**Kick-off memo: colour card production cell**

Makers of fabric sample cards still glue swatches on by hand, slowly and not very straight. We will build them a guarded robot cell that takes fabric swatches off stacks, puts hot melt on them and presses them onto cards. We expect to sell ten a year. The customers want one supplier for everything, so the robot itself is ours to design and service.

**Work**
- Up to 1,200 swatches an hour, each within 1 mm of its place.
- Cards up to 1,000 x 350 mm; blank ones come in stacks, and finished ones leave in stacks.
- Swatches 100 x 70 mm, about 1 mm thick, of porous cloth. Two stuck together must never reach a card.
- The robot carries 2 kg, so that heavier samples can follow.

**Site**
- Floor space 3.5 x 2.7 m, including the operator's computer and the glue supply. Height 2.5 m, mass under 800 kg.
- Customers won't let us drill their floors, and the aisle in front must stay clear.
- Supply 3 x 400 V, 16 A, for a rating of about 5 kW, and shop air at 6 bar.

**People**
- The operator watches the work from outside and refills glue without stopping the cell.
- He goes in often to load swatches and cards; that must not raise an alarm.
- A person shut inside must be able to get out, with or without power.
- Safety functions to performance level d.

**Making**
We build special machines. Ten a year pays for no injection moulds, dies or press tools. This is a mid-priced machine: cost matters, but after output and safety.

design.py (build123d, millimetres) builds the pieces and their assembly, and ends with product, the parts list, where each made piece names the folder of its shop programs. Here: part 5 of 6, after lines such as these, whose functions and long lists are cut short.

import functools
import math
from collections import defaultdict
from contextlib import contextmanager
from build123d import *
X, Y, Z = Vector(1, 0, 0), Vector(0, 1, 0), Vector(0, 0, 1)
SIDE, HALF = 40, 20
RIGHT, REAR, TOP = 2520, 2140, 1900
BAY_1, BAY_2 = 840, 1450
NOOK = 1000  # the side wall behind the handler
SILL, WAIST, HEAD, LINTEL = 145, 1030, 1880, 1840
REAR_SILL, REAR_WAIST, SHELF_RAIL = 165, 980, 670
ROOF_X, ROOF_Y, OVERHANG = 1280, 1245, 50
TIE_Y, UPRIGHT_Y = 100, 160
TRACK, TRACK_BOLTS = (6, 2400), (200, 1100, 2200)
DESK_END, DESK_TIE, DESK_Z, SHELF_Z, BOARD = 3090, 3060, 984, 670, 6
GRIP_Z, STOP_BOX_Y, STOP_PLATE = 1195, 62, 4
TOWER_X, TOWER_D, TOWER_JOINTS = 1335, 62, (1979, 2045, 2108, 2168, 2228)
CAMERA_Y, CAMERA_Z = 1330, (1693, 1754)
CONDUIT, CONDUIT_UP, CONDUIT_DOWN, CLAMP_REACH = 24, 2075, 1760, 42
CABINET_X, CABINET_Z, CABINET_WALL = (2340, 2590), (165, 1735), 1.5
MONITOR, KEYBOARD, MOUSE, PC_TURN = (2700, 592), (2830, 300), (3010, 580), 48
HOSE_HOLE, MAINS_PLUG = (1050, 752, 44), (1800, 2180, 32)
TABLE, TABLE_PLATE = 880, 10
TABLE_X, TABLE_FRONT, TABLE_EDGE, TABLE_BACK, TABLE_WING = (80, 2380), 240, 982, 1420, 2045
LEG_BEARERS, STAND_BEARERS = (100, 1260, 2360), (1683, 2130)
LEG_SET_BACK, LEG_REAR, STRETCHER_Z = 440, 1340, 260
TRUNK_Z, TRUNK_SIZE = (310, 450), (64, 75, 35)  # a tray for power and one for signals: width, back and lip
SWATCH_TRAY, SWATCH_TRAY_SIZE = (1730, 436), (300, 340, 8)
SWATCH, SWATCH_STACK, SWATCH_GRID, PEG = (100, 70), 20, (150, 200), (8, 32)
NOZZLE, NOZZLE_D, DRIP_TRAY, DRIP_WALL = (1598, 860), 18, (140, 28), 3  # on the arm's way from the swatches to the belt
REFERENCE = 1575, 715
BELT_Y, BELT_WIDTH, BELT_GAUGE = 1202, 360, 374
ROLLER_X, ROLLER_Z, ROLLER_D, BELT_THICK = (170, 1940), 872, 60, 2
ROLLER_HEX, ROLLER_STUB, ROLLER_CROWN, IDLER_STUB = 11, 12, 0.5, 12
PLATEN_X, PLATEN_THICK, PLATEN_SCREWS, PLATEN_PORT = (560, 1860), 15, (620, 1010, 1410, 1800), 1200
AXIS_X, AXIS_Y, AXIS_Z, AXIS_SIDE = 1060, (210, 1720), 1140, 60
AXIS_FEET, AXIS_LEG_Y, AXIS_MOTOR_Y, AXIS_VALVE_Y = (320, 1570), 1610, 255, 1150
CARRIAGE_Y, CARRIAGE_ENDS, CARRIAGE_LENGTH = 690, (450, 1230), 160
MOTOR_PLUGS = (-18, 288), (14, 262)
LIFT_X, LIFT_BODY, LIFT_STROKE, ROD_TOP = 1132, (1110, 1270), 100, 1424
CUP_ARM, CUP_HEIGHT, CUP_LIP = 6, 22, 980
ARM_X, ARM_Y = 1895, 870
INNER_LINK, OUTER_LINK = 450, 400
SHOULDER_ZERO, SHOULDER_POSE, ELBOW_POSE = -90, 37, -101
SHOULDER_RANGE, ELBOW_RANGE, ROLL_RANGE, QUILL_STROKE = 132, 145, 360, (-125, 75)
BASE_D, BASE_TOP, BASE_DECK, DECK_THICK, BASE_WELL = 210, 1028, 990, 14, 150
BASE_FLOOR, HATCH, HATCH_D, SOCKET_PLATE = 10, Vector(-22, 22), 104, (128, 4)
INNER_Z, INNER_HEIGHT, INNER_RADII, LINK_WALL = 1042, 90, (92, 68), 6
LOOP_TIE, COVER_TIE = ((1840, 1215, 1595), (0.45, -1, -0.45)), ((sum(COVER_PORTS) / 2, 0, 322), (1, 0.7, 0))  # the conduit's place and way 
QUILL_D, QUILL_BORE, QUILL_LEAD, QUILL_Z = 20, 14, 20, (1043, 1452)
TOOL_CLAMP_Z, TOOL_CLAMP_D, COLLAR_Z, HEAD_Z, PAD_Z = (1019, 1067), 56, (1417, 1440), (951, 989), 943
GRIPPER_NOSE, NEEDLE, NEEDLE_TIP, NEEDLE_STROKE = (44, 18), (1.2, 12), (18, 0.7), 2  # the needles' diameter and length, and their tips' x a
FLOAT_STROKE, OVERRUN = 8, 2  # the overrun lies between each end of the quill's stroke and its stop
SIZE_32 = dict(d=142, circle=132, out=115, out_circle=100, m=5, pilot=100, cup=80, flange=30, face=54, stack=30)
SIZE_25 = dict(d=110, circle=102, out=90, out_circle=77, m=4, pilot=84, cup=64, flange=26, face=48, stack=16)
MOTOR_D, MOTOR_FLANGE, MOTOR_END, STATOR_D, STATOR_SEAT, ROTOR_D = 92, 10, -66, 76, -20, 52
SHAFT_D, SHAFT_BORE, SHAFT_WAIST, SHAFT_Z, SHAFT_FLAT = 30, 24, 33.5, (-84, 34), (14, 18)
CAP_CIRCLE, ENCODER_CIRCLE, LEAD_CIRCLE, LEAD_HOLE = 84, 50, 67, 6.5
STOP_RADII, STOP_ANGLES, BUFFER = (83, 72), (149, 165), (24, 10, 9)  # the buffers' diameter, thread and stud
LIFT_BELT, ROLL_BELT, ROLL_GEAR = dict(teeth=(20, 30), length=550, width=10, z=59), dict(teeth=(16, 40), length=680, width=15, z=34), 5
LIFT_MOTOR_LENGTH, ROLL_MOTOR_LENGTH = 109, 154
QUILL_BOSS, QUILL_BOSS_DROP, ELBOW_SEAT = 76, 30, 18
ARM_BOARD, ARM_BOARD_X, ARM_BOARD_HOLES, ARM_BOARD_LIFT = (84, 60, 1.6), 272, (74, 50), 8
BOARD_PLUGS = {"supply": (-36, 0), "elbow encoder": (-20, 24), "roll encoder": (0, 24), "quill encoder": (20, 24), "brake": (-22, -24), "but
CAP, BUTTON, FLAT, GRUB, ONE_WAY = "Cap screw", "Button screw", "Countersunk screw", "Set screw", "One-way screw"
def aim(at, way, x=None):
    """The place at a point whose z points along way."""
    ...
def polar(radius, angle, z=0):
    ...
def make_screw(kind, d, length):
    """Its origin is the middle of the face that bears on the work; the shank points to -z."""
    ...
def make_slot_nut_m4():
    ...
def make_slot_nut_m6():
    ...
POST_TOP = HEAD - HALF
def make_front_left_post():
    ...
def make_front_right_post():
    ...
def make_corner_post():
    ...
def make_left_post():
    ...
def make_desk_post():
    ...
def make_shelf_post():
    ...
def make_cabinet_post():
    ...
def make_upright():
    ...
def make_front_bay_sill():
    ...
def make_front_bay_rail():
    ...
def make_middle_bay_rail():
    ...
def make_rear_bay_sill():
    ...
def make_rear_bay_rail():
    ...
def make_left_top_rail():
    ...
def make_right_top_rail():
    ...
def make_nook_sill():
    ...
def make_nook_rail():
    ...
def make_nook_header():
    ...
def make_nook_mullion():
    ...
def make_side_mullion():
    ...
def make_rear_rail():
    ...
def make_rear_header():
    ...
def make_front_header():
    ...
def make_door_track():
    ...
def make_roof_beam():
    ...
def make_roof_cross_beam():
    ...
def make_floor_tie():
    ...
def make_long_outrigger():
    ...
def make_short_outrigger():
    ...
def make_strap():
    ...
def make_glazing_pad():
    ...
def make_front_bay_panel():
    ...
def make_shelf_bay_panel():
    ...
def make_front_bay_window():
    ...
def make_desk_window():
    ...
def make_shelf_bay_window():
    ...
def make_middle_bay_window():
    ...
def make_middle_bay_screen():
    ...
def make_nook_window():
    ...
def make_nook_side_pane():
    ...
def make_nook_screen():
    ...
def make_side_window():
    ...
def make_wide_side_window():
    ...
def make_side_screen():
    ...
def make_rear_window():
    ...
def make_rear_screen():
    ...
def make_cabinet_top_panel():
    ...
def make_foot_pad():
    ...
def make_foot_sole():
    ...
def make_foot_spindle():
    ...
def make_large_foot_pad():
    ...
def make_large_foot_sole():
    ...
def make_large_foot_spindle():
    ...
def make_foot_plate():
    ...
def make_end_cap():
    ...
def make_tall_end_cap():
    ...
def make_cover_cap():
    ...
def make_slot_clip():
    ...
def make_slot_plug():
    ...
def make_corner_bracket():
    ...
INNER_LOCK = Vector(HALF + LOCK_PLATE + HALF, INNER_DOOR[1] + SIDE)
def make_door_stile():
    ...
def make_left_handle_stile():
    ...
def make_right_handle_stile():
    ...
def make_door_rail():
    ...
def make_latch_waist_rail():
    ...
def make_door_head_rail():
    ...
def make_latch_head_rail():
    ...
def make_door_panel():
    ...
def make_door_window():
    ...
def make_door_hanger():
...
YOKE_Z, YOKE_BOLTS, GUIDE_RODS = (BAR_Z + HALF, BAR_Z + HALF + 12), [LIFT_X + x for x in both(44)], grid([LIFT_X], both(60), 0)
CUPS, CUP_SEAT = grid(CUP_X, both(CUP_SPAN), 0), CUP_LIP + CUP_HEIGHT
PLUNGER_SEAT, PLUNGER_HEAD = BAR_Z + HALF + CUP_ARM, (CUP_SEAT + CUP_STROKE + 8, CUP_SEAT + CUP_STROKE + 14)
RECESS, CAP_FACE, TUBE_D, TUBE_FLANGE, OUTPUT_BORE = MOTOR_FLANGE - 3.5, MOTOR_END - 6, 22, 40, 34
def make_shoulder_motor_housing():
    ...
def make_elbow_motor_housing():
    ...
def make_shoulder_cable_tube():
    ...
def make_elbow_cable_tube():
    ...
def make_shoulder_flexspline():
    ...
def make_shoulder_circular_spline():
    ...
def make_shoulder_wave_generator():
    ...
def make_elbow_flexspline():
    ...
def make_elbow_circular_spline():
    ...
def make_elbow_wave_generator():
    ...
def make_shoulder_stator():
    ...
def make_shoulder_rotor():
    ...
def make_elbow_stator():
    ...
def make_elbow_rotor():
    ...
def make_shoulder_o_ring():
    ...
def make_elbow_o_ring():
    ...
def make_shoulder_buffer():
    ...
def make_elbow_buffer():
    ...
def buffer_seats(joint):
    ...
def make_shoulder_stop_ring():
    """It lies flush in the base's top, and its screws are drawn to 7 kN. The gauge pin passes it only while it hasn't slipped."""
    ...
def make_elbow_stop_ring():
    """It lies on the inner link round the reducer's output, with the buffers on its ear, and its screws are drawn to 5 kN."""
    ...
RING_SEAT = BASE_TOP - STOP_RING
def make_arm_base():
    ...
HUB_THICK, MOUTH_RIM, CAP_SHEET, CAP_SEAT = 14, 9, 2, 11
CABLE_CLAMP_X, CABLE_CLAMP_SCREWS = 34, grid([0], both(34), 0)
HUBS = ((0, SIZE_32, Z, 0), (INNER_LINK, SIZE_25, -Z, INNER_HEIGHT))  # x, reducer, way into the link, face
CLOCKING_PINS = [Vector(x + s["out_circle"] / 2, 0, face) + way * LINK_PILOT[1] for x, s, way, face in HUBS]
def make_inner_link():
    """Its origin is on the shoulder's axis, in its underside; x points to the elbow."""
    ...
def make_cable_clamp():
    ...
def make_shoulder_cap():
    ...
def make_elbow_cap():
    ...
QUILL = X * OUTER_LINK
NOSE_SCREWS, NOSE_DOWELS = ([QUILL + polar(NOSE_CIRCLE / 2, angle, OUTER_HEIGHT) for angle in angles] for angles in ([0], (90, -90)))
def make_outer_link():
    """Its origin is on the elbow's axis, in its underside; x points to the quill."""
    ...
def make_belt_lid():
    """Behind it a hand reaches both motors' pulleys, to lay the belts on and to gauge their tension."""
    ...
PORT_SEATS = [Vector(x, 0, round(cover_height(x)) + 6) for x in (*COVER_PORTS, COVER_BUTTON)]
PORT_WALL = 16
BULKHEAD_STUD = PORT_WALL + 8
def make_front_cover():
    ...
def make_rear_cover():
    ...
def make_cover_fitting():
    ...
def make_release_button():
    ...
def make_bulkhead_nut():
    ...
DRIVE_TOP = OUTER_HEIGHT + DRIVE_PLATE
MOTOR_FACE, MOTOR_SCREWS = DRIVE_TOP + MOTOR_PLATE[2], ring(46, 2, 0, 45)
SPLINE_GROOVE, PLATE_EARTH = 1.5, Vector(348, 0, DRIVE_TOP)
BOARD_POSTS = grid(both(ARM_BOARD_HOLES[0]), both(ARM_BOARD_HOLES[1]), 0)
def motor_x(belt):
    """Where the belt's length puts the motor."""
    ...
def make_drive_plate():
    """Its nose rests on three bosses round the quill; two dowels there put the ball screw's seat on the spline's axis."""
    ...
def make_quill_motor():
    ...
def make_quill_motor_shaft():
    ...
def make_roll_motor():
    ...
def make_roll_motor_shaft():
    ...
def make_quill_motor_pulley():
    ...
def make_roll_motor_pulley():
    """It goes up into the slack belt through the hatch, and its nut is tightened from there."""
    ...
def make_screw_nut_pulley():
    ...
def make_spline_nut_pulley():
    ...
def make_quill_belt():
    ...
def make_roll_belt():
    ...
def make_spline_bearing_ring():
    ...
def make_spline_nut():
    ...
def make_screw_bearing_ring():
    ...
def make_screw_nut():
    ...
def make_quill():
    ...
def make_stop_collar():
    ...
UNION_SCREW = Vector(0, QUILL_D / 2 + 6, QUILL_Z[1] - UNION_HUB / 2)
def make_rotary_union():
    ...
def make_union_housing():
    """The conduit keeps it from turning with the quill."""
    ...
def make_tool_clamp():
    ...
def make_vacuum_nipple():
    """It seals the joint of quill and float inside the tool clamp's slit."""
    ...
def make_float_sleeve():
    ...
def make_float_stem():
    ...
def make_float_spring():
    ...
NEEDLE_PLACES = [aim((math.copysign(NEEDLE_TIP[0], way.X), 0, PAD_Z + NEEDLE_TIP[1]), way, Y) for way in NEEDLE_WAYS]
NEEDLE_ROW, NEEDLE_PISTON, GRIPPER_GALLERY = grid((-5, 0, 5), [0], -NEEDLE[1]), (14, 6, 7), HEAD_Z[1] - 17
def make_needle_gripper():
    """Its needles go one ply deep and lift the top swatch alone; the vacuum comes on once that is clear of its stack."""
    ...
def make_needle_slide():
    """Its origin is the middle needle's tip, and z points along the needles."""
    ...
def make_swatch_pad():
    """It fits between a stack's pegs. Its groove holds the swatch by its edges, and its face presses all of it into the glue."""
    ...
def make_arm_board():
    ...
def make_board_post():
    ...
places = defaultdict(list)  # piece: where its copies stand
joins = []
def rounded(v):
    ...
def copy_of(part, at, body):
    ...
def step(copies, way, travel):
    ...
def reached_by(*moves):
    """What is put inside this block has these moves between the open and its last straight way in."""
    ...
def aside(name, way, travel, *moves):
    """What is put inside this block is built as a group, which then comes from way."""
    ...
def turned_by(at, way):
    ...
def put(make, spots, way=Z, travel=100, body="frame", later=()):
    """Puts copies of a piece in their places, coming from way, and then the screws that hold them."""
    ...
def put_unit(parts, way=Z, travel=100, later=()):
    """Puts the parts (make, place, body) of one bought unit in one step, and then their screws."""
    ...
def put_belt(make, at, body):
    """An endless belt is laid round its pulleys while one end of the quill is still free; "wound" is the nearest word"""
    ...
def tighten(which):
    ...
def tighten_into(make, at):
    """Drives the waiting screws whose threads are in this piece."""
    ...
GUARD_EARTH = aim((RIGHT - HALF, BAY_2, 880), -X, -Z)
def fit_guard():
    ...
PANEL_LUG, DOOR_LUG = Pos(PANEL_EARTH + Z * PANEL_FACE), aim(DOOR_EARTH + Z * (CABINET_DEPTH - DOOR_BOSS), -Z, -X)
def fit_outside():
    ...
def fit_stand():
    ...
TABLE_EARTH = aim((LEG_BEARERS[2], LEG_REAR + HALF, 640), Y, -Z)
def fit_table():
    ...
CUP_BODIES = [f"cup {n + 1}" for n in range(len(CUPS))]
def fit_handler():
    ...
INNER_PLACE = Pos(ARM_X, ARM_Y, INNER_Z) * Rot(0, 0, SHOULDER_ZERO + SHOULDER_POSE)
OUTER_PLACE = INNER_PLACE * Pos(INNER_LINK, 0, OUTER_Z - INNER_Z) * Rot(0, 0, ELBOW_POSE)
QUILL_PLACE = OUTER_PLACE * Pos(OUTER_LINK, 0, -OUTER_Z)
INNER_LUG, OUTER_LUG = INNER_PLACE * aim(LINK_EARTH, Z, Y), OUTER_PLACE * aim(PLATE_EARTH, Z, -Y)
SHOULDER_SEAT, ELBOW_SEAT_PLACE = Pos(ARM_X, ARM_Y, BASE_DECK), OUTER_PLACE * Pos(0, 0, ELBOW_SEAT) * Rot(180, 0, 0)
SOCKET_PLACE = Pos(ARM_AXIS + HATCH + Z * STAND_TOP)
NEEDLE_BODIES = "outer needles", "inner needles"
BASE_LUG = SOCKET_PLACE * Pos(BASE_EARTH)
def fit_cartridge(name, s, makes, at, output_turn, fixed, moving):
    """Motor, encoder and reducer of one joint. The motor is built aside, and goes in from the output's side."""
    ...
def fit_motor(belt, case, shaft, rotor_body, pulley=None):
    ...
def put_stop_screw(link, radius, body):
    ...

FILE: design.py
def fit_arm():
    inner, outer = dict(body="inner link"), dict(body="outer link")
    fit_cartridge("shoulder", SIZE_32, (make_shoulder_motor_housing, make_shoulder_stator, make_shoulder_rotor, make_shoulder_o_ring, make_shoulder_flexspline, make_shoulder_circular_spline,
                               make_shoulder_wave_generator, make_shoulder_cable_tube), SHOULDER_SEAT, SHOULDER_ZERO + SHOULDER_POSE, "frame", "inner link")
    shoulder_ring, elbow_ring = Pos(ARM_X, ARM_Y, RING_SEAT) * Rot(0, 0, SHOULDER_ZERO), INNER_PLACE * Pos(INNER_LINK, 0, INNER_HEIGHT)
    put(make_shoulder_stop_ring, shoulder_ring)
    put(make_shoulder_buffer, [shoulder_ring * Pos(at) for at in buffer_seats(0)])
    with aside("inner link", Z, 100):
        casting = put(make_inner_link, INNER_PLACE, later=[(CAP, 4, 20), (CAP, 5, 20)], **inner)
        for at, (_, _, way, _) in zip(CLOCKING_PINS, HUBS):  # the anvil backs each hub through the mouth across from it
            joins.append([put(make_clocking_pin, INNER_PLACE * aim(at + way * SMALL_DOWEL[1] / 2, -way, X), -way, 20, **inner), casting, "press"])
        put_stop_screw(INNER_PLACE, STOP_RADII[0], **inner)
        put(make_elbow_stop_ring, elbow_ring, **inner)
        put(make_elbow_buffer, [elbow_ring * Pos(at) for at in buffer_seats(1)], **inner)
    tighten(lambda s: s["screw"] == (CAP, 5, 20))
    put(make_cable_clamp, INNER_PLACE * Pos(CABLE_CLAMP_X, 0, HUB_THICK), **inner)
    put(make_earth_lug, INNER_LUG, **inner)
    put(make_shoulder_cap, INNER_PLACE * Pos(0, 0, INNER_HEIGHT), **inner)

    axis = OUTER_PLACE * Pos(QUILL)
    with aside("outer link", Z, 100):
        casting = put(make_outer_link, OUTER_PLACE, **outer)
        joins.extend([pin, casting, "press"] for pin in put(make_small_dowel, [OUTER_PLACE * Pos(at - Z * SMALL_DOWEL[1] / 2) for at in NOSE_DOWELS], **outer))
        put_stop_screw(OUTER_PLACE, STOP_RADII[1], **outer)
        fit_cartridge("elbow", SIZE_25, (make_elbow_motor_housing, make_elbow_stator, make_elbow_rotor, make_elbow_o_ring, make_elbow_flexspline, make_elbow_circular_spline,
                                make_elbow_wave_generator, make_elbow_cable_tube), ELBOW_SEAT_PLACE, ELBOW_POSE, "outer link", "inner link")
        put_unit([(make_spline_bearing_ring, axis, "outer link"), (make_spline_nut, axis, "spline nut")])
        put(make_spline_nut_pulley, axis, body="spline nut")
        put_belt(make_roll_belt, OUTER_PLACE, **outer)
        with aside("drive plate", Z, 250):
            put(make_drive_plate, OUTER_PLACE, later=[(CAP, 6, 20), (CAP, 4, 16)], **outer)
            put_unit([(make_screw_bearing_ring, axis, "outer link"), (make_screw_nut, axis, "screw nut"), (make_quill, QUILL_PLACE, "quill")], travel=250)
            put(make_screw_nut_pulley, axis, -Z, 200, "screw nut")
            fit_motor(LIFT_BELT, make_quill_motor, make_quill_motor_shaft, "quill rotor", make_quill_motor_pulley)
            put_belt(make_quill_belt, OUTER_PLACE, **outer)
        tighten_into(make_outer_link, OUTER_PLACE)
        shaft = fit_motor(ROLL_BELT, make_roll_motor, make_roll_motor_shaft, "roll rotor")
        joins.append([put(make_roll_motor_pulley, shaft, -Z, 80, "roll rotor"), "Roll motor shaft-1", "clamp"])
        put(make_belt_lid, OUTER_PLACE, -Z, 40, **outer)
        put(make_earth_lug, OUTER_LUG, **outer)
        put(make_board_post, [OUTER_PLACE * Pos(at + Vector(ARM_BOARD_X, 0, DRIVE_TOP)) for at in BOARD_POSTS], **outer)
        put(make_arm_board, OUTER_PLACE * Pos(ARM_BOARD_X, 0, DRIVE_TOP + ARM_BOARD_LIFT), **outer)
    with reached_by(-Z * 80):
        tighten(lambda s: s["screw"] == (CAP, 4, 20))
    put(make_elbow_cap, INNER_PLACE * Pos(INNER_LINK, 0) * Rot(180, 0, 0), -Z, 40, **inner)

    put(make_rear_cover, OUTER_PLACE, travel=200, **outer)
    with aside("front cover", Z, 250):
        put(make_front_cover, OUTER_PLACE, later=[(CAP, 4, 12)], **outer)
        put(make_cover_fitting, [OUTER_PLACE * Pos(at) for at in PORT_SEATS[:2]], **outer)
        put(make_release_button, OUTER_PLACE * Pos(PORT_SEATS[2]), **outer)
        put(make_bulkhead_nut, [OUTER_PLACE * Pos(at - Z * (PORT_WALL + 6)) for at in PORT_SEATS], -Z, 30, **outer)
    tighten_into(make_outer_link, OUTER_PLACE)
    joins.append([put(make_stop_collar, QUILL_PLACE, body="quill"), "Quill-1", "clamp"])
    put_unit([(make_rotary_union, QUILL_PLACE, "quill"), (make_union_housing, QUILL_PLACE, "union")])
    step([copy_of(make_screw(GRUB, 4, 6), QUILL_PLACE * aim(UNION_SCREW, Y), "quill")], turned_by(QUILL_PLACE, Y), 10)
    put(make_vacuum_nipple, QUILL_PLACE, -Z, 20, "quill")
    with aside("tool", -Z, 30):
        sleeve_copy = put_unit([(make_float_sleeve, QUILL_PLACE, "quill"), (make_float_stem, QUILL_PLACE, "float")])[0]
        put(make_float_spring, QUILL_PLACE * Pos(0, 0, HEAD_Z[1]), -Z, 40, "quill")
        put_unit([(make_needle_gripper, QUILL_PLACE, "float"), *[(make_needle_slide, QUILL_PLACE * at, body) for at, body in zip(NEEDLE_PLACES, NEEDLE_BODIES)]], -Z, 30)
        put(make_swatch_pad, QUILL_PLACE, -Z, 30, "float")
        clamp = put(make_tool_clamp, QUILL_PLACE, Z, 40, "quill", later=[(CAP, 5, 20)])
    tighten(lambda s: s["screw"] == (CAP, 5, 20))
    joins.extend([[clamp, "Quill-1", "clamp"], [clamp, sleeve_copy, "clamp"]])

    # The leads hang out of the base's hatch, and are joined to the socket before its plate goes up
    with aside("socket plate", -Z, 120, -X * 35, Y * 650):
        put(make_socket_plate, SOCKET_PLACE, later=[(CAP, 4, 12)])
        put(make_arm_socket, SOCKET_PLACE * Pos(0, 0, -SOCKET_PLATE[1]), -Z, 30)
        put(make_earth_lug, BASE_LUG)
        put(make_backup_battery, SOCKET_PLACE)
    tighten_into(make_arm_base, Pos(ARM_X, ARM_Y))


def fit_swatches():
    """The pegs follow the arm, whose tool needs their room on its way up."""
    deck = Pos(*SWATCH_TRAY, TABLE + SWATCH_TRAY_SIZE[2])
    with reached_by(-Y * 400):
        put(make_peg, [deck * Pos(at) for at in PEGS], travel=SWATCH_TRAY_SIZE[2] + 2)
        for at, make in zip(STACKS, (make_pink_swatches, make_cream_swatches, make_cream_swatches, make_pink_swatches)):
            joins.append([put(make, deck * Pos(at), travel=PEG[1] + 1), "Swatch tray-1", "rests"])


def fit_all():
    fit_stand()
    fit_table()
    fit_arm()
    fit_swatches()
    fit_guard()
    fit_handler()
    fit_outside()


def spot(place, *at):
    return rounded((place * Pos(*at)).position)


def hinge(name, on, moves, at, axis=Z, **more):
    return {"name": name, "type": "hinge", "on": on, "moves": moves, "at": at, "axis": axis, **more}


def slide(name, on, moves, at, axis, ends, **more):
    return {"name": name, "type": "slide", "on": on, "moves": moves, "at": at, "axis": axis, "range": ends, **more}


def arm_pose(x, y):
    """The moves of J1 and J2 from the pose as drawn that bring the quill over a point."""
    reach = math.hypot(x - ARM_X, y - ARM_Y)
    elbow = math.acos((reach ** 2 - INNER_LINK ** 2 - OUTER_LINK ** 2) / (2 * INNER_LINK * OUTER_LINK))
    shoulder = math.degrees(math.atan2(y - ARM_Y, x - ARM_X) + math.atan2(OUTER_LINK * math.sin(elbow), INNER_LINK + OUTER_LINK * math.cos(elbow)))
    return {"J1": round((shoulder - SHOULDER_ZERO + 180) % 360 - 180 - SHOULDER_POSE, 1), "J2": round(-math.degrees(elbow) - ELBOW_POSE, 1)}


def roll_to(angle):
    return {"J4": angle, "union": -angle}


def squared(pose, half_turns):
    """The pose with the roll that lays the pad's long side along x."""
    return {**pose, **roll_to(round(180 * half_turns - SHOULDER_ZERO - SHOULDER_POSE - ELBOW_POSE - pose["J1"] - pose["J2"], 1))}


def pad_on(z):
    """The pad pressed onto a height with half of the float's stroke, or with None the quill raised."""
    return {"J3": z - PAD_Z - FLOAT_STROKE / 2, "float": FLOAT_STROKE / 2} if z else {"J3": QUILL_STROKE[1], "float": 0}


def needles(out):
    return {body: NEEDLE_STROKE * out for body in NEEDLE_BODIES}


def cups_on(z):
    """The lift at the end of its stroke with the cups' lips at a height, or with None the lift raised."""
    return {"card lift": -LIFT_STROKE if z else 0, **{body: z - CUP_LIP + LIFT_STROKE if z else 0 for body in CUP_BODIES}}


# ======== Cables and tubes ========

BLACK, GREY, ORANGE, AIR, EARTH = "black rubber", "#77797c rubber", "#e08a3c rubber", "#7d94a8 plastic", "#a8c030 plastic"
BLUE, YELLOW = "#1f3f9a plastic", "#d9b514 plastic"
WALL_LANE, GLAND_LANE, AIR_LANE = RIGHT - HALF - 4, -280, 125
POWER, SIGNAL = 0, 1  # the two cable trays


def via(body, at, way, place=Location()):
    return [[body, spot(place, *at), rounded(turned_by(place, Vector(way).normalized()))]]


def run(body, corners, radius, place=Location()):
    """Straight legs from corner to corner, joined by bends."""
    corners = [Vector(c) for k, c in enumerate(corners) if k == 0 or (Vector(c) - Vector(corners[k - 1])).length > 0.1]
    stops = []
    for k, (a, b) in enumerate(zip(corners, corners[1:])):
        way, bends = (b - a).normalized(), (k > 0, k < len(corners) - 2)
        cut = min(radius, (b - a).length / max(sum(bends), 1))
        start, end = a + way * cut * bends[0], b - way * cut * bends[1]
        stops += via(body, start, way, place) + (via(body, end, way, place) if (end - start).length > 2 else [])
    return stops


def cable(d, finish, *parts):
    return {"d": d, "finish": finish, "through": [stop for part in parts for stop in part]}


def onward(path, corners):
    """Adds corners to a path; None keeps a coordinate."""
    for corner in corners:
        path.append([old if new is None else new for old, new in zip(path[-1], corner)])
    return path


def duct_beside(y, side):
    return min((v for v in DUCT_Y if (v - y) * side > 0), key=lambda v: abs(v - y))


def terminal(name, n, side):
    """A terminal on the upper or lower shoulder of a device on a rail, and the duct that serves it."""
    row, x, width, height, depth, ways = DEVICES[name]
    return Vector(x + (n + 0.5 - ways / 2) * width / ways, RAIL_Y[row] + side * (height / 4 + 11), PANEL_FACE + depth - 18), duct_beside(RAIL_Y[row], side)


def strip(name, side):
    return terminal("strip", WAYS.index(name), side)


def on_unit(unit, u, side, back):
    x, y, _, height, depth = unit
    return Vector(x + u, y + side * height / 4, back + depth + 10)


def unit_plug(unit, u, side):
    return on_unit(unit, u, side, PANEL_FACE), duct_beside(unit[1], side)


def controller(n, side):
    return unit_plug(CONTROLLER, (n - 1.5) * CONTROLLER[2] / 4, side)


def across(a, b, lane):
    return [a, (a.X, a.Y, lane), (b.X, a.Y, lane), (b.X, b.Y, lane), b] if min(abs(a.X - b.X), abs(a.Y - b.Y)) > 60 else [a, (a.X, a.Y, lane), (b.X, b.Y, lane), b]


def lug_end(lug, body="frame"):
    return via(body, (20, 0, 3.2), -X, lug)


def into_duct(end, d, k):
    """From a terminal over the wall of its duct, and down to lane k."""
    at, duct = end
    over = max(at.Z, PANEL_FACE + DUCT[1]) + 3 * d
    return onward([list(at)], [(None, None, over), (None, duct + 6 * (k % 5 - 2), None), (None, None, PANEL_FACE + 7 + 5 * (k // 5))])


def wire(a, b, d, k):
    """From terminal to terminal: along one duct, or along two and the riser."""
    out, back = into_duct(a, d, k), into_duct(b, d, k)
    if a[1] != b[1]:
        out, back = (onward(path, [(RISER_X + 6 * (k % 5 - 2), None, None)]) for path in (out, back))
    return run("frame", out + back[::-1], 3 * d, CABINET_PLACE)


def cabinet_wires():
    breaker, k1, k2, supply, fuse, plc, relay, driver, switch = (functools.partial(terminal, name) for name in DEVICES if name != "strip")
    drive = lambda u: unit_plug(AXIS_DRIVE, u, 1)
    mains = [(strip("mains", 1), unit_plug(MAIN_SWITCH, 0, -1)), (unit_plug(MAIN_SWITCH, 0, 1), breaker(1, 1)), (breaker(1, -1), unit_plug(LINE_FILTER, 0, 1)),
             (unit_plug(LINE_FILTER, 0, -1), k1(0, 1)), (k1(0, -1), k2(0, 1)), (k2(0, -1), controller(0, 1)), (k2(1, -1), drive(-8)),
             (breaker(3, -1), supply(0, 1)), (breaker(4, -1), strip("PC", 1)), (breaker(5, -1), strip("blower", 1)), (breaker(6, -1), strip("melter", 1))]
    low_voltage = [(supply(3, -1), fuse(0, 1)), (fuse(0, -1), k1(2, 1)), (k1(2, -1), k2(2, 1)), (k2(2, -1), driver(0, 1)),
                   (fuse(1, -1), plc(0, 1)), (fuse(2, -1), relay(0, 1)), (fuse(3, -1), controller(1, 1)), (fuse(4, -1), drive(-2)), (fuse(5, -1), switch(0, 1))]
    safety = [(strip("stop button", 1), relay(0, -1)), (strip("outer lock", 1), relay(1, -1)), (strip("inner lock", 1), relay(2, -1)), (relay(3, -1), strip("dump valve", 1)),
              (relay(2, 1), k1(3, 1)), (relay(3, 1), k2(3, 1)), (relay(5, -1), controller(2, 1)), (relay(6, -1), drive(3)), (relay(6, 1), plc(9, 1)),
              (strip("rear stop", 1), relay(4, -1)), (relay(7, -1), strip("melter pump", 1))]
    control = [*[(plc(n, -1), strip(name, 1)) for n, name in enumerate(("blower", "user lines", "handler valve", "valve block", "tower"))], (plc(7, 1), driver(1, 1)), (plc(7, -1), drive(8)),
               (strip("stop button", 1), plc(5, -1)), (plc(8, 1), relay(5, 1))]  # the entry button, and the PLC's request to stop and unlock
    network = [(switch(0, -1), plc(9, -1)), (switch(1, -1), controller(3, 1))]
    wires = [(d, finish, a, b) for d, finish, pairs in ((6, BLACK, mains), (4, BLUE, low_voltage), (4, YELLOW, safety), (4, BLUE, control), (5, GREY, network)) for a, b in pairs]
    to_panel = onward(into_duct(strip("earth", -1), 4, 0)[:2], [(None, PANEL_EARTH.Y, None), (PANEL_EARTH.X + 50, None, None), (None, None, PANEL_FACE + 3.2), (PANEL_EARTH.X + 20, None, None)])
    to_door = onward(into_duct(strip("door earth", -1), 4, 0), [(DOOR_EARTH.X, None, None), (None, None, 150)])
    return [*[cable(d, finish, wire(a, b, d, k)) for k, (d, finish, a, b) in enumerate(wires)],
            cable(4, EARTH, run("frame", to_panel, 12, CABINET_PLACE)),
            cable(4, EARTH, run("frame", to_door, 12, CABINET_PLACE), via("frame", (290, 260, 190), -Y, CABINET_PLACE), via("cabinet door", (230, 195, 225), -X, CABINET_PLACE),
                  via("cabinet door", (175, 230, 230), Y, CABINET_PLACE), lug_end(CABINET_PLACE * DOOR_LUG, "cabinet door"))]


def from_cabinet(d, source, gland, seat, corners):
    """From a terminal through one of the four seats of a gland, or its middle, and on by corners. A thin cable takes the duct."""
    at = CABINET_GLANDS[gland] + (Vector() if seat is None else Vector(0, 5.5 * (-1) ** seat, 5.5 * (-1) ** (seat // 2)))
    if d < 8:
        inside = onward(into_duct(source, d, 2 * gland + (seat or 0)), [(GLAND_LANE, None, None), (None, at.Y, at.Z)])
    else:
        inside = onward([list(source[0])], [(None, None, max(source[0].Z + 3 * d, at.Z + 6 * d)), (GLAND_LANE, at.Y, None), (None, None, at.Z)])
    return run("frame", onward([spot(CABINET_PLACE, *c) for c in inside], corners), 3 * d)


def in_tray(tray, d, lane, x, leaves=True):
    """Corners from a gland into a cable tray, along its floor to x, and up out of it."""
    floor = TRUNK_Z[tray] + 1.5 + d / 2
    return [(None, LEG_REAR + HALF + lane, None), (TABLE_X[1] - 100, None, floor), (x, None, None), *[(None, None, TRUNK_Z[tray] + TRUNK_SIZE[1] + 30)] * leaves]


def arm_cables():
    axis, middle, socket = Pos(ARM_X, ARM_Y), INNER_HEIGHT / 2, SOCKET_PLACE.position - Z * (SOCKET_PLATE[1] + 50)
    pin = lambda u, v: via("frame", (u, v, 10), Z, SOCKET_PLACE)
    tube_end = ELBOW_SEAT - SHAFT_Z[0] + 6
    board = lambda plug: Vector(*BOARD_PLUGS[plug]) + Vector(ARM_BOARD_X, 0, DRIVE_TOP + ARM_BOARD_LIFT + ARM_BOARD[2])
    plug = lambda belt, length, drop: Vector(motor_x(belt), 29, MOTOR_FACE + length - drop)
    roll, lift = functools.partial(plug, ROLL_BELT, ROLL_MOTOR_LENGTH), functools.partial(plug, LIFT_BELT, LIFT_MOTOR_LENGTH)

    def through_joints(u, v):
        return (pin(u, v) + via("frame", (u, v, BASE_DECK + SHAFT_Z[0] - 10), Z, axis)
                + run("inner link", [(u, v, 0), (u, v, middle - u), (INNER_LINK - u, v, middle - u), (INNER_LINK - u, v, INNER_HEIGHT)], 20, INNER_PLACE))

    def outer(*corners, radius=15):
        return run("outer link", corners, radius, OUTER_PLACE)

    def over(a, b, z, y):
        return [a, (a.X, a.Y, z), (a.X, y, z), (b.X, y, z), (b.X, y, b.Z), b]

    out = lambda u, v: Vector(u, v, tube_end)
    lead, winding, reader = LEAD_CIRCLE / 2, STATOR_SEAT - 8, Vector(-26, 0, CAP_FACE - 8)
    return [
        cable(12, ORANGE, from_cabinet(12, controller(0, -1), 1, None, in_tray(POWER, 12, 13, socket.X + 8) + [(None, socket.Y, None), (None, None, socket.Z)])),
        cable(8, GREY, from_cabinet(8, controller(1, -1), 4, 0, in_tray(SIGNAL, 8, 11, socket.X - 8) + [(None, socket.Y, None), (None, None, socket.Z)])),
        cable(5, ORANGE, pin(12, 0), via("frame", (lead, 0, CAP_FACE - 10), Z, SHOULDER_SEAT), via("frame", (lead, 0, winding - SIZE_32["stack"]), Z, SHOULDER_SEAT)),
        cable(4, GREY, pin(-12, 0), via("frame", reader, Z, SHOULDER_SEAT)),
        cable(3, BLACK, via("frame", BATTERY_TOP, Z, SOCKET_PLACE), via("frame", BATTERY_TOP + Vector(-4, 13, 14), Y, SOCKET_PLACE), via("frame", (-8, -11, 10), -Z, SOCKET_PLACE)),
        cable(5, ORANGE, through_joints(4, 0), outer(out(-4, 0), (-4, 0, tube_end + 22), (lead, 0, tube_end + 22), (lead, 0, ELBOW_SEAT - winding + SIZE_25["stack"]), radius=18)),
        cable(5, ORANGE, through_joints(0, 4.5), outer(*over(out(0, 4.5), roll(44), 140, 50))),
        cable(5, ORANGE, through_joints(0, -4.5), outer(*over(out(0, -4.5), lift(44), 130, 46))),
        cable(6, GREY, through_joints(-4.5, 0), outer(out(4.5, 0), (4.5, 0, 150), (4.5, -42, 150), (board("supply").X, -42, 150), board("supply") + Z * 57, board("supply"), radius=18)),
        cable(4, GREY, outer(board("elbow encoder"), board("elbow encoder") + Z * 70, (board("elbow encoder").X, -34, 163), (-26, -34, 163), (-26, 0, 163), (-26, 0, ELBOW_SEAT - reader.Z), radius=12)),
        cable(3, GREY, outer(*over(board("roll encoder"), roll(14), 170, 41), radius=10)),
        cable(3, GREY, outer(*over(board("quill encoder"), lift(14), 160, 41), radius=10)),
        cable(3, BLACK, outer(*over(board("brake"), lift(44) + X * 5, 115, 39), radius=10)),
        cable(3, BLACK, outer(*over(board("brake"), roll(44) + X * 5, 119, 43), radius=10)),
        cable(3, EARTH, pin(6, 12), via("frame", (24, 24, 40), (1, 0.7, 0), SOCKET_PLACE), via("frame", (32, 32, 16), -Z, SOCKET_PLACE), lug_end(BASE_LUG)),
        cable(3, EARTH, via("frame", (20, 0, 3.2), X, BASE_LUG), via("frame", (31, -5, 18), Z, BASE_LUG), through_joints(0, 0)[1:4], via("inner link", (-14, 26, middle), (-1, 1, 0), INNER_PLACE), lug_end(INNER_LUG, "inner link")),
        cable(3, EARTH, via("inner link", (20, 0, 3.2), X, INNER_LUG), via("inner link", (-10, 30, middle + 8), (1, -1, 0), INNER_PLACE), through_joints(0, 0)[4:],
              outer(out(0, 0), (0, 0, 156), (0, -48, 156), (PLATE_EARTH.X - 30, -38, 120)), lug_end(OUTER_LUG, "outer link")),
        cable(3, BLACK, via("outer link", board("button"), Z, OUTER_PLACE), via("outer link", PORT_SEATS[2] - Z * BULKHEAD_STUD, Z, OUTER_PLACE)),
    ]


def conduit_tie(body, place):
    """A light grey tie, drawn shut round the conduit."""
    return cable(3, "#c9ccd0 plastic", *[via(body, polar(CONDUIT / 2 + 1.5, angle), polar(1, angle + 90), place) for angle in range(0, 361, 60)])


def conduit():
    """It carries the vacuum tube, the ply sensor's tube, the needles' air and two spare user lines from under the table over the roof, with slack for the arm's whole range."""
    down, tie, union = Vector(CONDUIT_DOWN, ROOF_Y - CLAMP_REACH, HEAD), Vector(COVER_TIE[0]), QUILL_Z[1] + 39
    up = Vector(CONDUIT_UP, ROOF_Y + CLAMP_REACH, HEAD)
    crown = (up + down) / 2
    needle_loop = (-66, -14, 12, -Z), (-54, -13, -8, X), (-42, -11, 12, Z), (-22, 0, 32, X)
    return [
        cable(CONDUIT, BLACK, via("frame", CONDUIT_FOOT + Z * BEARER_FOOT, Z), via("frame", CONDUIT_FOOT + Z * BED, Z), via("frame", up - Z * 20, Z), via("frame", up + Z * 12, Z),
              via("frame", (2000, 1267, 2150), (-0.5, -0.13, 1)), via("frame", (crown.X - 10, crown.Y, 2238), down - up), via("frame", (1822, 1220, 2150), (-0.5, -0.13, -1)),
              via("frame", down + Z * 12, -Z), via("frame", down - Z * 20, -Z), via("frame", (1780, 1320, 1655), (0.55, -0.1, -1)), via("frame", *LOOP_TIE), via("frame", (1885, 1105, 1555), (0.34, -1, -0.25)),
              via("inner link", (1995, 725, 1500), (0.22, -1, -0.09)), via("outer link", *COVER_TIE, OUTER_PLACE),
              via("union", (1858, 360, union + 74), (-1, -0.47, 0)), via("union", (0, 0, union), -Z, QUILL_PLACE)),
        conduit_tie("frame", aim(*LOOP_TIE)), conduit_tie("outer link", OUTER_PLACE * aim(*COVER_TIE)),
        *[cable(7, BLACK, via("outer link", tie + Vector(seat.X - tie.X - 30, 0, 0), X, OUTER_PLACE), via("outer link", seat + Z * 26, -Z, OUTER_PLACE)) for seat in PORT_SEATS[:2]],
        cable(6, GREY, via("outer link", tie, X, OUTER_PLACE), via("outer link", (280, -75, 316), X, OUTER_PLACE), via("union", (-32, 0, QUILL_Z[1] + 18), X, QUILL_PLACE)),
        cable(4, AIR, via("outer link", tie, X, OUTER_PLACE), via("outer link", (280, -68, 324), X, OUTER_PLACE), *[via("union", (x, y, QUILL_Z[1] + z), way, QUILL_PLACE) for x, y, z, way in needle_loop]),
        cable(3, AIR, via("quill", (0, 0, QUILL_Z[1] - 14), -Z, QUILL_PLACE), via("float", (0, 0, GRIPPER_GALLERY - 1.5), -Z, QUILL_PLACE)),  # the needles' air, inside the vacuum
        cable(5, GREY, from_cabinet(5, strip("user lines", -1), 5, 0, in_tray(SIGNAL, 5, 36, CONDUIT_FOOT.X) + [(None, CONDUIT_FOOT.Y + 6, None), (None, None, BEARER_FOOT)])),
    ]


def air_port(unit, u, side):
    return Vector(spot(AIR_PLACE, *on_unit(AIR_UNITS[unit], u, side, AIR_SHEET)))


def from_panel(d, port, corners):
    return run("frame", onward([list(port), list(port + X * 50)], corners), 3 * d)


AXIS_LANE, BEHIND_TRAYS = AXIS_X - AXIS_SIDE / 2 - 5, LEG_REAR + HALF + TRUNK_SIZE[0] + 14


def along_axis(z, y):
    """Corners to the nook's wall and up it, beside the transfer axis."""
    return [(AXIS_LANE, None, None), (None, y, None), (None, None, z)]


def handler_cables():
    valve = [Vector(AXIS_X, AXIS_VALVE_Y + y, AXIS_TOP + 78) for y in (-24, 0, 24)]
    feed = lambda y: [(None, AXIS_VALVE_Y + y, None), (None, None, AXIS_TOP + 30), (AXIS_X - 18, None, None)]
    here, head = Pos(LIFT_X, CARRIAGE_Y), AXIS_TOP + 2
    servo = [cable(8, ORANGE, from_cabinet(8, unit_plug(AXIS_DRIVE, 10 * k - 5, -1), 2 + 2 * k, 1,
                                           in_tray((POWER, SIGNAL)[k], 8, 57, AXIS_LANE) + along_axis(AXIS_Z - 20 + 10 * k, 1489 - 9 * k) + [(None, AXIS_Y[0] + 200, None)]),
                   via("frame", (1010, 300, AXIS_Z - 5 + 10 * k), (-0.1, -1, 0.5)), via("frame", (1005, 215 - 9 * k, 1260), (-0.4, -0.2, 1)), via("frame", (962 + 12 * k, 205, 1430), Z), via("frame", (1008 + 18 * k, 211, 1535), X),
                   via("frame", (AXIS_X + x, AXIS_MOTOR_Y - 38, head + top), -Z)) for k, (x, top) in enumerate(MOTOR_PLUGS)]
    lift = [cable(5, "#3b3f45 plastic", via("frame", port, Z), via("frame", port + Vector(15, -70, 22), -Y), via("carriage", (12, 190, 1235 + 8 * k), -Y, here), via("carriage", (12, 30, 1300 + 8 * k), -Y, here),
                  via("carriage", (0, -215, (1285 + z) / 2), -Z, here), via("carriage", (0, -42, z), Y, here)) for k, (port, z) in enumerate(zip(valve, (LIFT_BODY[0] + 30, LIFT_BODY[1] - 50)))]
    reeds = cable(3, BLACK, via("frame", valve[0] - Vector(0, 16, 50), -Y), via("carriage", (12, 190, 1228), -Y, here), via("carriage", (12, 30, 1293), -Y, here),
                  via("carriage", (8, -205, 1235), -Z, here), via("carriage", (8, -42, 1190), Y, here))
    inward = lambda at: X * math.copysign(1, LIFT_X - at.X)
    cups = [cable(4, AIR, via("lift", (-20 * inward(at).X, math.copysign(42, at.Y), YOKE_Z[1] - 3), (0, at.Y, 15), here),
                  via("lift", at - X * LIFT_X + inward(at) * 9.5 + Z * (PLUNGER_SEAT + 18), -inward(at), here)) for at in CUPS]
    return [*servo, *lift, reeds, *cups,
            cable(5, GREY, via("frame", valve[2], Z), via("carriage", (-60, -100, 1325), -Y, here), via("lift", (-20, -165, 1410), Z, here), via("lift", (0, -40, 1466), Y, here), via("lift", (0, 0, ROD_TOP), -Z, here)),
            cable(5, GREY, from_cabinet(5, strip("handler valve", -1), 5, 1, in_tray(SIGNAL, 5, 42, AXIS_LANE) + along_axis(AXIS_Z, 1498) + feed(-20))),
            cable(6, AIR, from_panel(6, air_port("valves", 60, -1), [(None, None, 600), (None, BEHIND_TRAYS, None)] + along_axis(AXIS_Z + 9, 1505) + feed(0))),
            cable(6, AIR, from_panel(6, air_port("ejector", EJECTORS[1], -1), [(None, BEHIND_TRAYS, None)] + along_axis(AXIS_Z + 18, 1512) + feed(20)))]

def table_cables():
    link = lambda d, a, b: cable(d, AIR, run("frame", across(a, b, AIR_LANE), 3 * d, AIR_PLACE))
    port = lambda unit, u, side: on_unit(AIR_UNITS[unit], u, side, AIR_SHEET)
    to = lambda d, lane, at: in_tray(SIGNAL, d, lane, at.X + 90) + [(None, at.Y, None), (None, None, at.Z), (at.X, None, None)]
    head, hose = TABLE - TABLE_PLATE - GLUE_INSULATOR, (HOSE_HOLE[0], HOSE_HOLE[1] + 7)
    inlet, gland = (spot(AIR_PLACE, *(BLOWER + at)) for at in (BLOWER_INLET, BLOWER_GLAND))
    past_leg = [(None, LEG_REAR - 60, None), (inlet[0], inlet[1] + 80, None), inlet]
    floor = [(None, TABLE_BACK - 20, None), (None, None, 6), (MAINS_PLUG[0], None, None), (None, MAINS_PLUG[1] - 200, None), (None, MAINS_PLUG[1] - 60, MAINS_PLUG[2]), (None, MAINS_PLUG[1], None)]
    supply, outlet = (spot(REGULATOR_PLACE, *on_unit(AIR_UNITS["regulator"], 0, side, 0)) for side in (-1, 1))
    to_regulator = lambda z: [(NOOK + HALF + 8, None, None), (None, outlet[1] + 50, None), (None, None, z), (outlet[0], outlet[1] + 30, None), (None, outlet[1], None)]
    to_conduit = lambda x, y: [(None, CONDUIT_FOOT.Y + y, None), (CONDUIT_FOOT.X + x, None, None), (None, None, BEARER_FOOT)]
    return [
        cable(12, BLACK, from_cabinet(12, strip("mains", -1), 0, None, floor)),
        cable(4, EARTH, from_cabinet(4, strip("earth", 1), 2, 3, [(None, BEHIND_TRAYS - 6, None), (LEG_BEARERS[2], None, None), (None, None, 545), (None, LEG_REAR + HALF + 3.2, None), (None, None, 590)]), lug_end(TABLE_EARTH)),
        cable(10, AIR, run("frame", onward([supply], [(None, supply[1] + 40, None), (None, None, 5), (None, supply[1] + 90, None)]), 30)),
        cable(4, YELLOW, from_cabinet(4, strip("dump valve", -1), 4, 2, in_tray(SIGNAL, 4, 29, AXIS_X + 40) + [(None, BEHIND_TRAYS, None), (None, None, SILL - 40)] + to_regulator(outlet[2] + 15))),
        cable(8, AIR, from_panel(8, air_port("valves", -60, -1), [(PLATEN_PORT + 240, None, None), (None, None, SILL - 30), (None, LEG_REAR - 50, None)] + to_regulator(outlet[2]))),
        *[link(6, port("valves", 30 * (k - 1), -1), port("ejector", y, 1)) for k, y in enumerate(EJECTORS)],
        cable(8, AIR, from_panel(8, air_port("ejector", EJECTORS[0], -1), to_conduit(-3, -4))),
        cable(4, GREY, from_panel(4, air_port("sensor", 0, -1), [(PLATEN_PORT + 255, None, None)] + to_conduit(6, -2))),  # the sensing tube
        cable(4, GREY, run("frame", across(port("valves", 30, 1), port("sensor", 0, 1), AIR_LANE + 30), 12, AIR_PLACE)),
        cable(4, AIR, from_panel(4, air_port("valves", 30, -1), [(PLATEN_PORT + 270, None, None)] + to_conduit(-6, 4))),  # the needles' air
        cable(3, YELLOW, from_cabinet(3, controller(2, -1), 7, 1, in_tray(SIGNAL, 3, 16.5, REFERENCE[0]) + [(None, REFERENCE[1], None), (None, None, TABLE - BULKHEAD_STUD)])),
        cable(6, AIR, from_panel(6, air_port("valves", -60, 1), [(NOZZLE[0], None, None), (None, NOZZLE[1], None), (None, None, head - 110)])),
        cable(6, AIR, from_panel(6, air_port("valves", -60, 1) + Z * 15, [(NOZZLE[0] - 70, None, None), (None, NOZZLE[1], None), (None, None, head - 90), (NOZZLE[0] - 15, None, None)])),  # the swirl's air
        cable(6, GREY, from_cabinet(6, strip("valve block", -1), 4, 3, to(6, 21, air_port("valves", 60, 1)))),
        *[cable(4, GREY, run("frame", across(port("valves", 30 * (k - 1), 1), port("ejector", y, 1) + Y * 15, AIR_LANE + 15), 12, AIR_PLACE)) for k, y in enumerate(EJECTORS)],
        cable(4, GREY, from_cabinet(4, terminal("belt driver", 1, -1), 2, 2,
                                    in_tray(POWER, 4, 44, ROLLER_X[1]) + [(None, BEHIND_TRAYS + 12, None), (None, None, ROLLER_Z), (None, BELT_Y + BELT_GAUGE / 2 + ROLLER_STUB, None)])),
        cable(6, BLACK, from_cabinet(6, strip("blower", -1), 2, 0, in_tray(POWER, 6, 30, gland[0]) + [(None, gland[1], None), gland])),
        cable(SUCTION_HOSE, GREY, run("frame", onward([[PLATEN_PORT, BELT_Y + SUCTION_END, SUCTION_Z]], [(None, BELT_Y + SUCTION_END + 110, None), (None, None, inlet[2]), *past_leg]), 3 * SUCTION_HOSE)),
        cable(22, BLACK, run("frame", onward([[MELTER_X[0], *hose]], [(2400, None, None), (2250, None, 670), (NOZZLE[0], None, None), (None, None, head - 50), (None, NOZZLE[1] + 44, None)]), 66)),
    ]


def outside_cables():
    desk, pc = DESK_Z + SIDE + BOARD, lambda at: Pos(*at, DESK_Z + SIDE + BOARD) * Rot(0, 0, PC_TURN)
    hole = lambda k, y, z: [(None, BAY_2 - 40 - 10 * k, None), (WALL_LANE - 26, None, None), (None, None, SHELF_RAIL), (None, HOSE_HOLE[0] + y, None), (None, None, HOSE_HOLE[1] + z)]
    up = lambda k, z: [(None, BAY_2 - HALF - 3 - 6 * k, None), (WALL_LANE, None, None), (None, None, z)]
    to_monitor = lambda k, y: hole(k + 1, y, -6) + [(WALL_FACE + 15, None, None), (None, BAY_1 + 35 + 8 * k, None), (None, None, desk + 4), (MONITOR[0] - 130, MONITOR[1] + 140 + 8 * k, None)]
    in_slot = up(0, TOP + 6) + [(RIGHT, None, None), (None, 60, TOP - 2), (None, 0, TOP + 6), (WALL_FACE + 3, None, None), (WALL_FACE - 2, None, LINTEL - 60), (None, None, INTERLOCK_Z[0] - 30)]
    along_rails = up(3, SHELF_RAIL) + [(None, BAY_1 + SIDE, None), (None, None, WAIST), (None, STOP_BOX_Y, None), (None, None, GRIP_Z), (WALL_FACE + STOP_PLATE, None, None)]
    along_sill = [(None, None, SILL + 30), (None, TIE_Y + 60, None), (INNER_LOCK.X, INNER_LOCK.Y, None), (None, None, INTERLOCK_Z[0] - INNER_LOCK_DROP - 18)]
    return [
        cable(10, BLACK, from_cabinet(10, strip("melter", -1), 3, 0, hole(0, 0, -13) + [(WALL_FACE, None, None), (MELTER_GLAND.X, None, SHELF_Z + SIDE + BOARD + MELTER_GLAND.Z)])),
        cable(4, YELLOW, from_cabinet(4, strip("melter pump", -1), 3, 3, hole(3, 15, 3) + [(MELTER_X[0], None, None)])),
        *[cable(d, finish, from_cabinet(d, source, 3, k + 1, to_monitor(k, y)), via("frame", (20 * k - 10, 45, 60), -Y, pc(MONITOR)))
          for k, (d, finish, source, y) in enumerate(((6, BLACK, strip("PC", -1), -13), (5, GREY, terminal("Ethernet", 3, -1), 13)))],
        cable(4, GREY, via("frame", (0, 80, 8), Y, pc(KEYBOARD)), via("frame", (-45, 20, 30), X, pc(MONITOR))),
        cable(3, GREY, via("frame", (0, 56, 6), Y, pc(MOUSE)), via("frame", (45, 20, 30), -X, pc(MONITOR))),
        cable(5, BLACK, from_cabinet(5, strip("outer lock", -1), 6, 0, in_slot), via("frame", (WALL_FACE + 2, -HALF - 6, INTERLOCK_Z[0] - 58), (-0.5, -1, 0)), via("frame", (RIGHT, BLADE_Y, INTERLOCK_Z[0] - 18), Z)),
        cable(5, GREY, from_cabinet(5, strip("stop button", -1), 6, 1, along_rails)),
        cable(5, GREY, from_cabinet(5, strip("rear stop", -1), 7, 0, [(None, TABLE_BACK - 5, None), (CABINET_X[0] - 15, None, None), (None, REAR_STOP.Y - 18, None), (None, None, REAR_STOP.Z), (REAR_STOP.X + STOP_BOX[0] / 2, None, None)])),
        cable(5, BLACK, from_cabinet(5, strip("inner lock", -1), 5, 2, in_tray(SIGNAL, 5, 48, HALF + 12, leaves=False) + along_sill)),
        cable(4, EARTH, from_cabinet(4, strip("door earth", 1), 5, 3, up(0, 760)), lug_end(GUARD_EARTH)),
        cable(5, GREY, from_cabinet(5, strip("tower", -1), 6, 2, up(1, TOP + 4) + [(None, 70, None), (TRACK[1] - 40, 50, POST_TOP + 3), (TOWER_X + 60, None, None), (TOWER_X, 70, TOP + 2.7), (None, 0, None), (None, None, TOP + 30)])),
        cable(5, GREY, from_cabinet(5, terminal("Ethernet", 2, -1), 6, 3, up(2, POST_TOP - 8) + [(None, ROOF_Y + 10, None), (ROOF_X + 25, None, None), (ROOF_X, CAMERA_Y, None), (None, None, CAMERA_Z[1])])),
    ]


if __name__ == "__main__":
    fit_all()
    assembly = Compound(children=[
        *[at * make_slot_nut_m4() for at in places["Slot nut M4"]],  # Slot nut M4
        *[at * make_slot_nut_m6() for at in places["Slot nut M6"]],  # Slot nut M6
        places["Front left post"][0] * make_front_left_post(),  # Front left post-1
        places["Front right post"][0] * make_front_right_post(),  # Front right post-1
        *[at * make_corner_post() for at in places["Corner post"]],  # Corner post
        places["Left post"][0] * make_left_post(),  # Left post-1
        places["Desk post"][0] * make_desk_post(),  # Desk post-1
        places["Shelf post"][0] * make_shelf_post(),  # Shelf post-1
        places["Cabinet post"][0] * make_cabinet_post(),  # Cabinet post-1
        places["Upright"][0] * make_upright(),  # Upright-1
        *[at * make_front_bay_sill() for at in places["Front bay sill"]],  # Front bay sill
        *[at * make_front_bay_rail() for at in places["Front bay rail"]],  # Front bay rail
        *[at * make_middle_bay_rail() for at in places["Middle bay rail"]],  # Middle bay rail
        *[at * make_rear_bay_sill() for at in places["Rear bay sill"]],  # Rear bay sill
        *[at * make_rear_bay_rail() for at in places["Rear bay rail"]],  # Rear bay rail
        places["Left top rail"][0] * make_left_top_rail(),  # Left top rail-1
        places["Right top rail"][0] * make_right_top_rail(),  # Right top rail-1
        places["Nook sill"][0] * make_nook_sill(),  # Nook sill-1
        places["Nook rail"][0] * make_nook_rail(),  # Nook rail-1
        places["Nook header"][0] * make_nook_header(),  # Nook header-1
        places["Nook mullion"][0] * make_nook_mullion(),  # Nook mullion-1
        places["Side mullion"][0] * make_side_mullion(),  # Side mullion-1
        *[at * make_rear_rail() for at in places["Rear rail"]],  # Rear rail
        places["Rear header"][0] * make_rear_header(),  # Rear header-1
        places["Front header"][0] * make_front_header(),  # Front header-1
        places["Door track"][0] * make_door_track(),  # Door track-1
        places["Roof beam"][0] * make_roof_beam(),  # Roof beam-1
        places["Roof cross beam"][0] * make_roof_cross_beam(),  # Roof cross beam-1
        places["Floor tie"][0] * make_floor_tie(),  # Floor tie-1
        places["Long outrigger"][0] * make_long_outrigger(),  # Long outrigger-1
        places["Short outrigger"][0] * make_short_outrigger(),  # Short outrigger-1
        *[at * make_strap() for at in places["Strap"]],  # Strap
        *[at * make_glazing_pad() for at in places["Glazing pad"]],  # Glazing pad
        *[at * make_front_bay_panel() for at in places["Front bay panel"]],  # Front bay panel
        places["Shelf bay panel"][0] * make_shelf_bay_panel(),  # Shelf bay panel-1
        places["Front bay window"][0] * make_front_bay_window(),  # Front bay window-1
        places["Desk window"][0] * make_desk_window(),  # Desk window-1
        places["Shelf bay window"][0] * make_shelf_bay_window(),  # Shelf bay window-1
        places["Middle bay window"][0] * make_middle_bay_window(),  # Middle bay window-1
        places["Middle bay screen"][0] * make_middle_bay_screen(),  # Middle bay screen-1
        places["Nook window"][0] * make_nook_window(),  # Nook window-1
        places["Nook side pane"][0] * make_nook_side_pane(),  # Nook side pane-1
        places["Nook screen"][0] * make_nook_screen(),  # Nook screen-1
        places["Side window"][0] * make_side_window(),  # Side window-1
        places["Wide side window"][0] * make_wide_side_window(),  # Wide side window-1
        places["Side screen"][0] * make_side_screen(),  # Side screen-1
        places["Rear window"][0] * make_rear_window(),  # Rear window-1
        places["Rear screen"][0] * make_rear_screen(),  # Rear screen-1
        places["Cabinet top panel"][0] * make_cabinet_top_panel(),  # Cabinet top panel-1
        *[at * make_foot_pad() for at in places["Foot pad"]],  # Foot pad
        *[at * make_foot_sole() for at in places["Foot sole"]],  # Foot sole
        *[at * make_foot_spindle() for at in places["Foot spindle"]],  # Foot spindle
        *[at * make_large_foot_pad() for at in places["Large foot pad"]],  # Large foot pad
        *[at * make_large_foot_sole() for at in places["Large foot sole"]],  # Large foot sole
        *[at * make_large_foot_spindle() for at in places["Large foot spindle"]],  # Large foot spindle
        *[at * make_foot_plate() for at in places["Foot plate"]],  # Foot plate
        *[at * make_end_cap() for at in places["End cap"]],  # End cap
        *[at * make_tall_end_cap() for at in places["Tall end cap"]],  # Tall end cap
        *[at * make_cover_cap() for at in places["Cover cap"]],  # Cover cap
        *[at * make_slot_clip() for at in places["Slot clip"]],  # Slot clip
        *[at * make_slot_plug() for at in places["Slot plug"]],  # Slot plug
        places["Corner bracket"][0] * make_corner_bracket(),  # Corner bracket-1
        *[at * make_door_stile() for at in places["Door stile"]],  # Door stile
        places["Left handle stile"][0] * make_left_handle_stile(),  # Left handle stile-1
        places["Right handle stile"][0] * make_right_handle_stile(),  # Right handle stile-1
        *[at * make_door_rail() for at in places["Door rail"]],  # Door rail
        places["Latch waist rail"][0] * make_latch_waist_rail(),  # Latch waist rail-1
        places["Door head rail"][0] * make_door_head_rail(),  # Door head rail-1
        places["Latch head rail"][0] * make_latch_head_rail(),  # Latch head rail-1
        *[at * make_door_panel() for at in places["Door panel"]],  # Door panel
        *[at * make_door_window() for at in places["Door window"]],  # Door window
        *[at * make_door_hanger() for at in places["Door hanger"]],  # Door hanger
        *[at * make_door_catcher() for at in places["Door catcher"]],  # Door catcher
        *[at * make_door_stop() for at in places["Door stop"]],  # Door stop
        *[at * make_door_guide() for at in places["Door guide"]],  # Door guide
        *[at * make_handle() for at in places["Handle"]],  # Handle
        places["Handle block"][0] * make_handle_block(),  # Handle block-1
        *[at * make_front_desk_arm() for at in places["Front desk arm"]],  # Front desk arm
        *[at * make_rear_desk_arm() for at in places["Rear desk arm"]],  # Rear desk arm
        places["Desk board"][0] * make_desk_board(),  # Desk board-1
        places["Shelf board"][0] * make_shelf_board(),  # Shelf board-1
        places["Monitor housing"][0] * make_monitor_housing(),  # Monitor housing-1
        places["Monitor bezel"][0] * make_monitor_bezel(),  # Monitor bezel-1
        places["Monitor screen"][0] * make_monitor_screen(),  # Monitor screen-1
        places["Keyboard"][0] * make_keyboard(),  # Keyboard-1
        places["Mouse"][0] * make_mouse(),  # Mouse-1
        places["Melter base"][0] * make_melter_base(),  # Melter base-1
        places["Melter hood"][0] * make_melter_hood(),  # Melter hood-1
        places["Melter latch"][0] * make_melter_latch(),  # Melter latch-1
        places["Melter tank"][0] * make_melter_tank(),  # Melter tank-1
        places["Stop box plate"][0] * make_stop_box_plate(),  # Stop box plate-1
        places["Stop box"][0] * make_stop_box(),  # Stop box-1
        places["Stop button"][0] * make_stop_button(),  # Stop button-1
        places["Key switch"][0] * make_key_switch(),  # Key switch-1
        places["Entry button"][0] * make_entry_button(),  # Entry button-1
        places["Rear stop box"][0] * make_rear_stop_box(),  # Rear stop box-1
        places["Rear stop button"][0] * make_rear_stop_button(),  # Rear stop button-1
        *[at * make_interlock() for at in places["Interlock"]],  # Interlock
        places["Long escape rod"][0] * make_long_escape_rod(),  # Long escape rod-1
        places["Short escape rod"][0] * make_short_escape_rod(),  # Short escape rod-1
        *[at * make_escape_button() for at in places["Escape button"]],  # Escape button
        *[at * make_interlock_head() for at in places["Interlock head"]],  # Interlock head
        *[at * make_interlock_tongue() for at in places["Interlock tongue"]],  # Interlock tongue
        places["Lock plate"][0] * make_lock_plate(),  # Lock plate-1
        places["Latch shield"][0] * make_latch_shield(),  # Latch shield-1
        *[at * make_panel_clamp() for at in places["Panel clamp"]],  # Panel clamp
        places["Tower foot"][0] * make_tower_foot(),  # Tower foot-1
        places["Green lamp"][0] * make_green_lamp(),  # Green lamp-1
        places["Amber lamp"][0] * make_amber_lamp(),  # Amber lamp-1
        places["Red lamp"][0] * make_red_lamp(),  # Red lamp-1
        places["Tower cap"][0] * make_tower_cap(),  # Tower cap-1
        places["Camera bracket"][0] * make_camera_bracket(),  # Camera bracket-1
        places["Camera"][0] * make_camera(),  # Camera-1
        places["Camera lens"][0] * make_camera_lens(),  # Camera lens-1
        *[at * make_conduit_clamp() for at in places["Conduit clamp"]],  # Conduit clamp
        places["Cabinet"][0] * make_cabinet(),  # Cabinet-1
        places["Cabinet door"][0] * make_cabinet_door(),  # Cabinet door-1
        places["Cabinet lock"][0] * make_cabinet_lock(),  # Cabinet lock-1
        *[at * make_hinge_pin() for at in places["Hinge pin"]],  # Hinge pin
        *[at * make_earth_lug() for at in places["Earth lug"]],  # Earth lug
        *[at * make_lead_grommet() for at in places["Lead grommet"]],  # Lead grommet
        places["Hose grommet"][0] * make_hose_grommet(),  # Hose grommet-1
        places["Mains plug"][0] * make_mains_plug(),  # Mains plug-1
        places["Isolator"][0] * make_isolator(),  # Isolator-1
        places["Back panel"][0] * make_back_panel(),  # Back panel-1
        places["Arm controller"][0] * make_arm_controller(),  # Arm controller-1
        places["Handler drive"][0] * make_handler_drive(),  # Handler drive-1
        places["Line filter"][0] * make_line_filter(),  # Line filter-1
        places["Main switch"][0] * make_main_switch(),  # Main switch-1
        *[at * make_wiring_duct() for at in places["Wiring duct"]],  # Wiring duct
        places["Riser duct"][0] * make_riser_duct(),  # Riser duct-1
        *[at * make_din_rail() for at in places["DIN rail"]],  # DIN rail
        places["Circuit breakers"][0] * make_circuit_breakers(),  # Circuit breakers-1
        places["Power supply"][0] * make_power_supply(),  # Power supply-1
        places["Fuse block"][0] * make_fuse_block(),  # Fuse block-1
        *[at * make_contactor() for at in places["Contactor"]],  # Contactor
        places["PLC"][0] * make_plc(),  # PLC-1
        places["Safety relay"][0] * make_safety_relay(),  # Safety relay-1
        places["Belt driver"][0] * make_belt_driver(),  # Belt driver-1
        places["Ethernet switch"][0] * make_ethernet_switch(),  # Ethernet switch-1
        places["Terminal strip"][0] * make_terminal_strip(),  # Terminal strip-1
        *[at * make_table_leg() for at in places["Table leg"]],  # Table leg
        *[at * make_stretcher() for at in places["Stretcher"]],  # Stretcher
        places["Short stretcher"][0] * make_short_stretcher(),  # Short stretcher-1
        *[at * make_bearer() for at in places["Bearer"]],  # Bearer
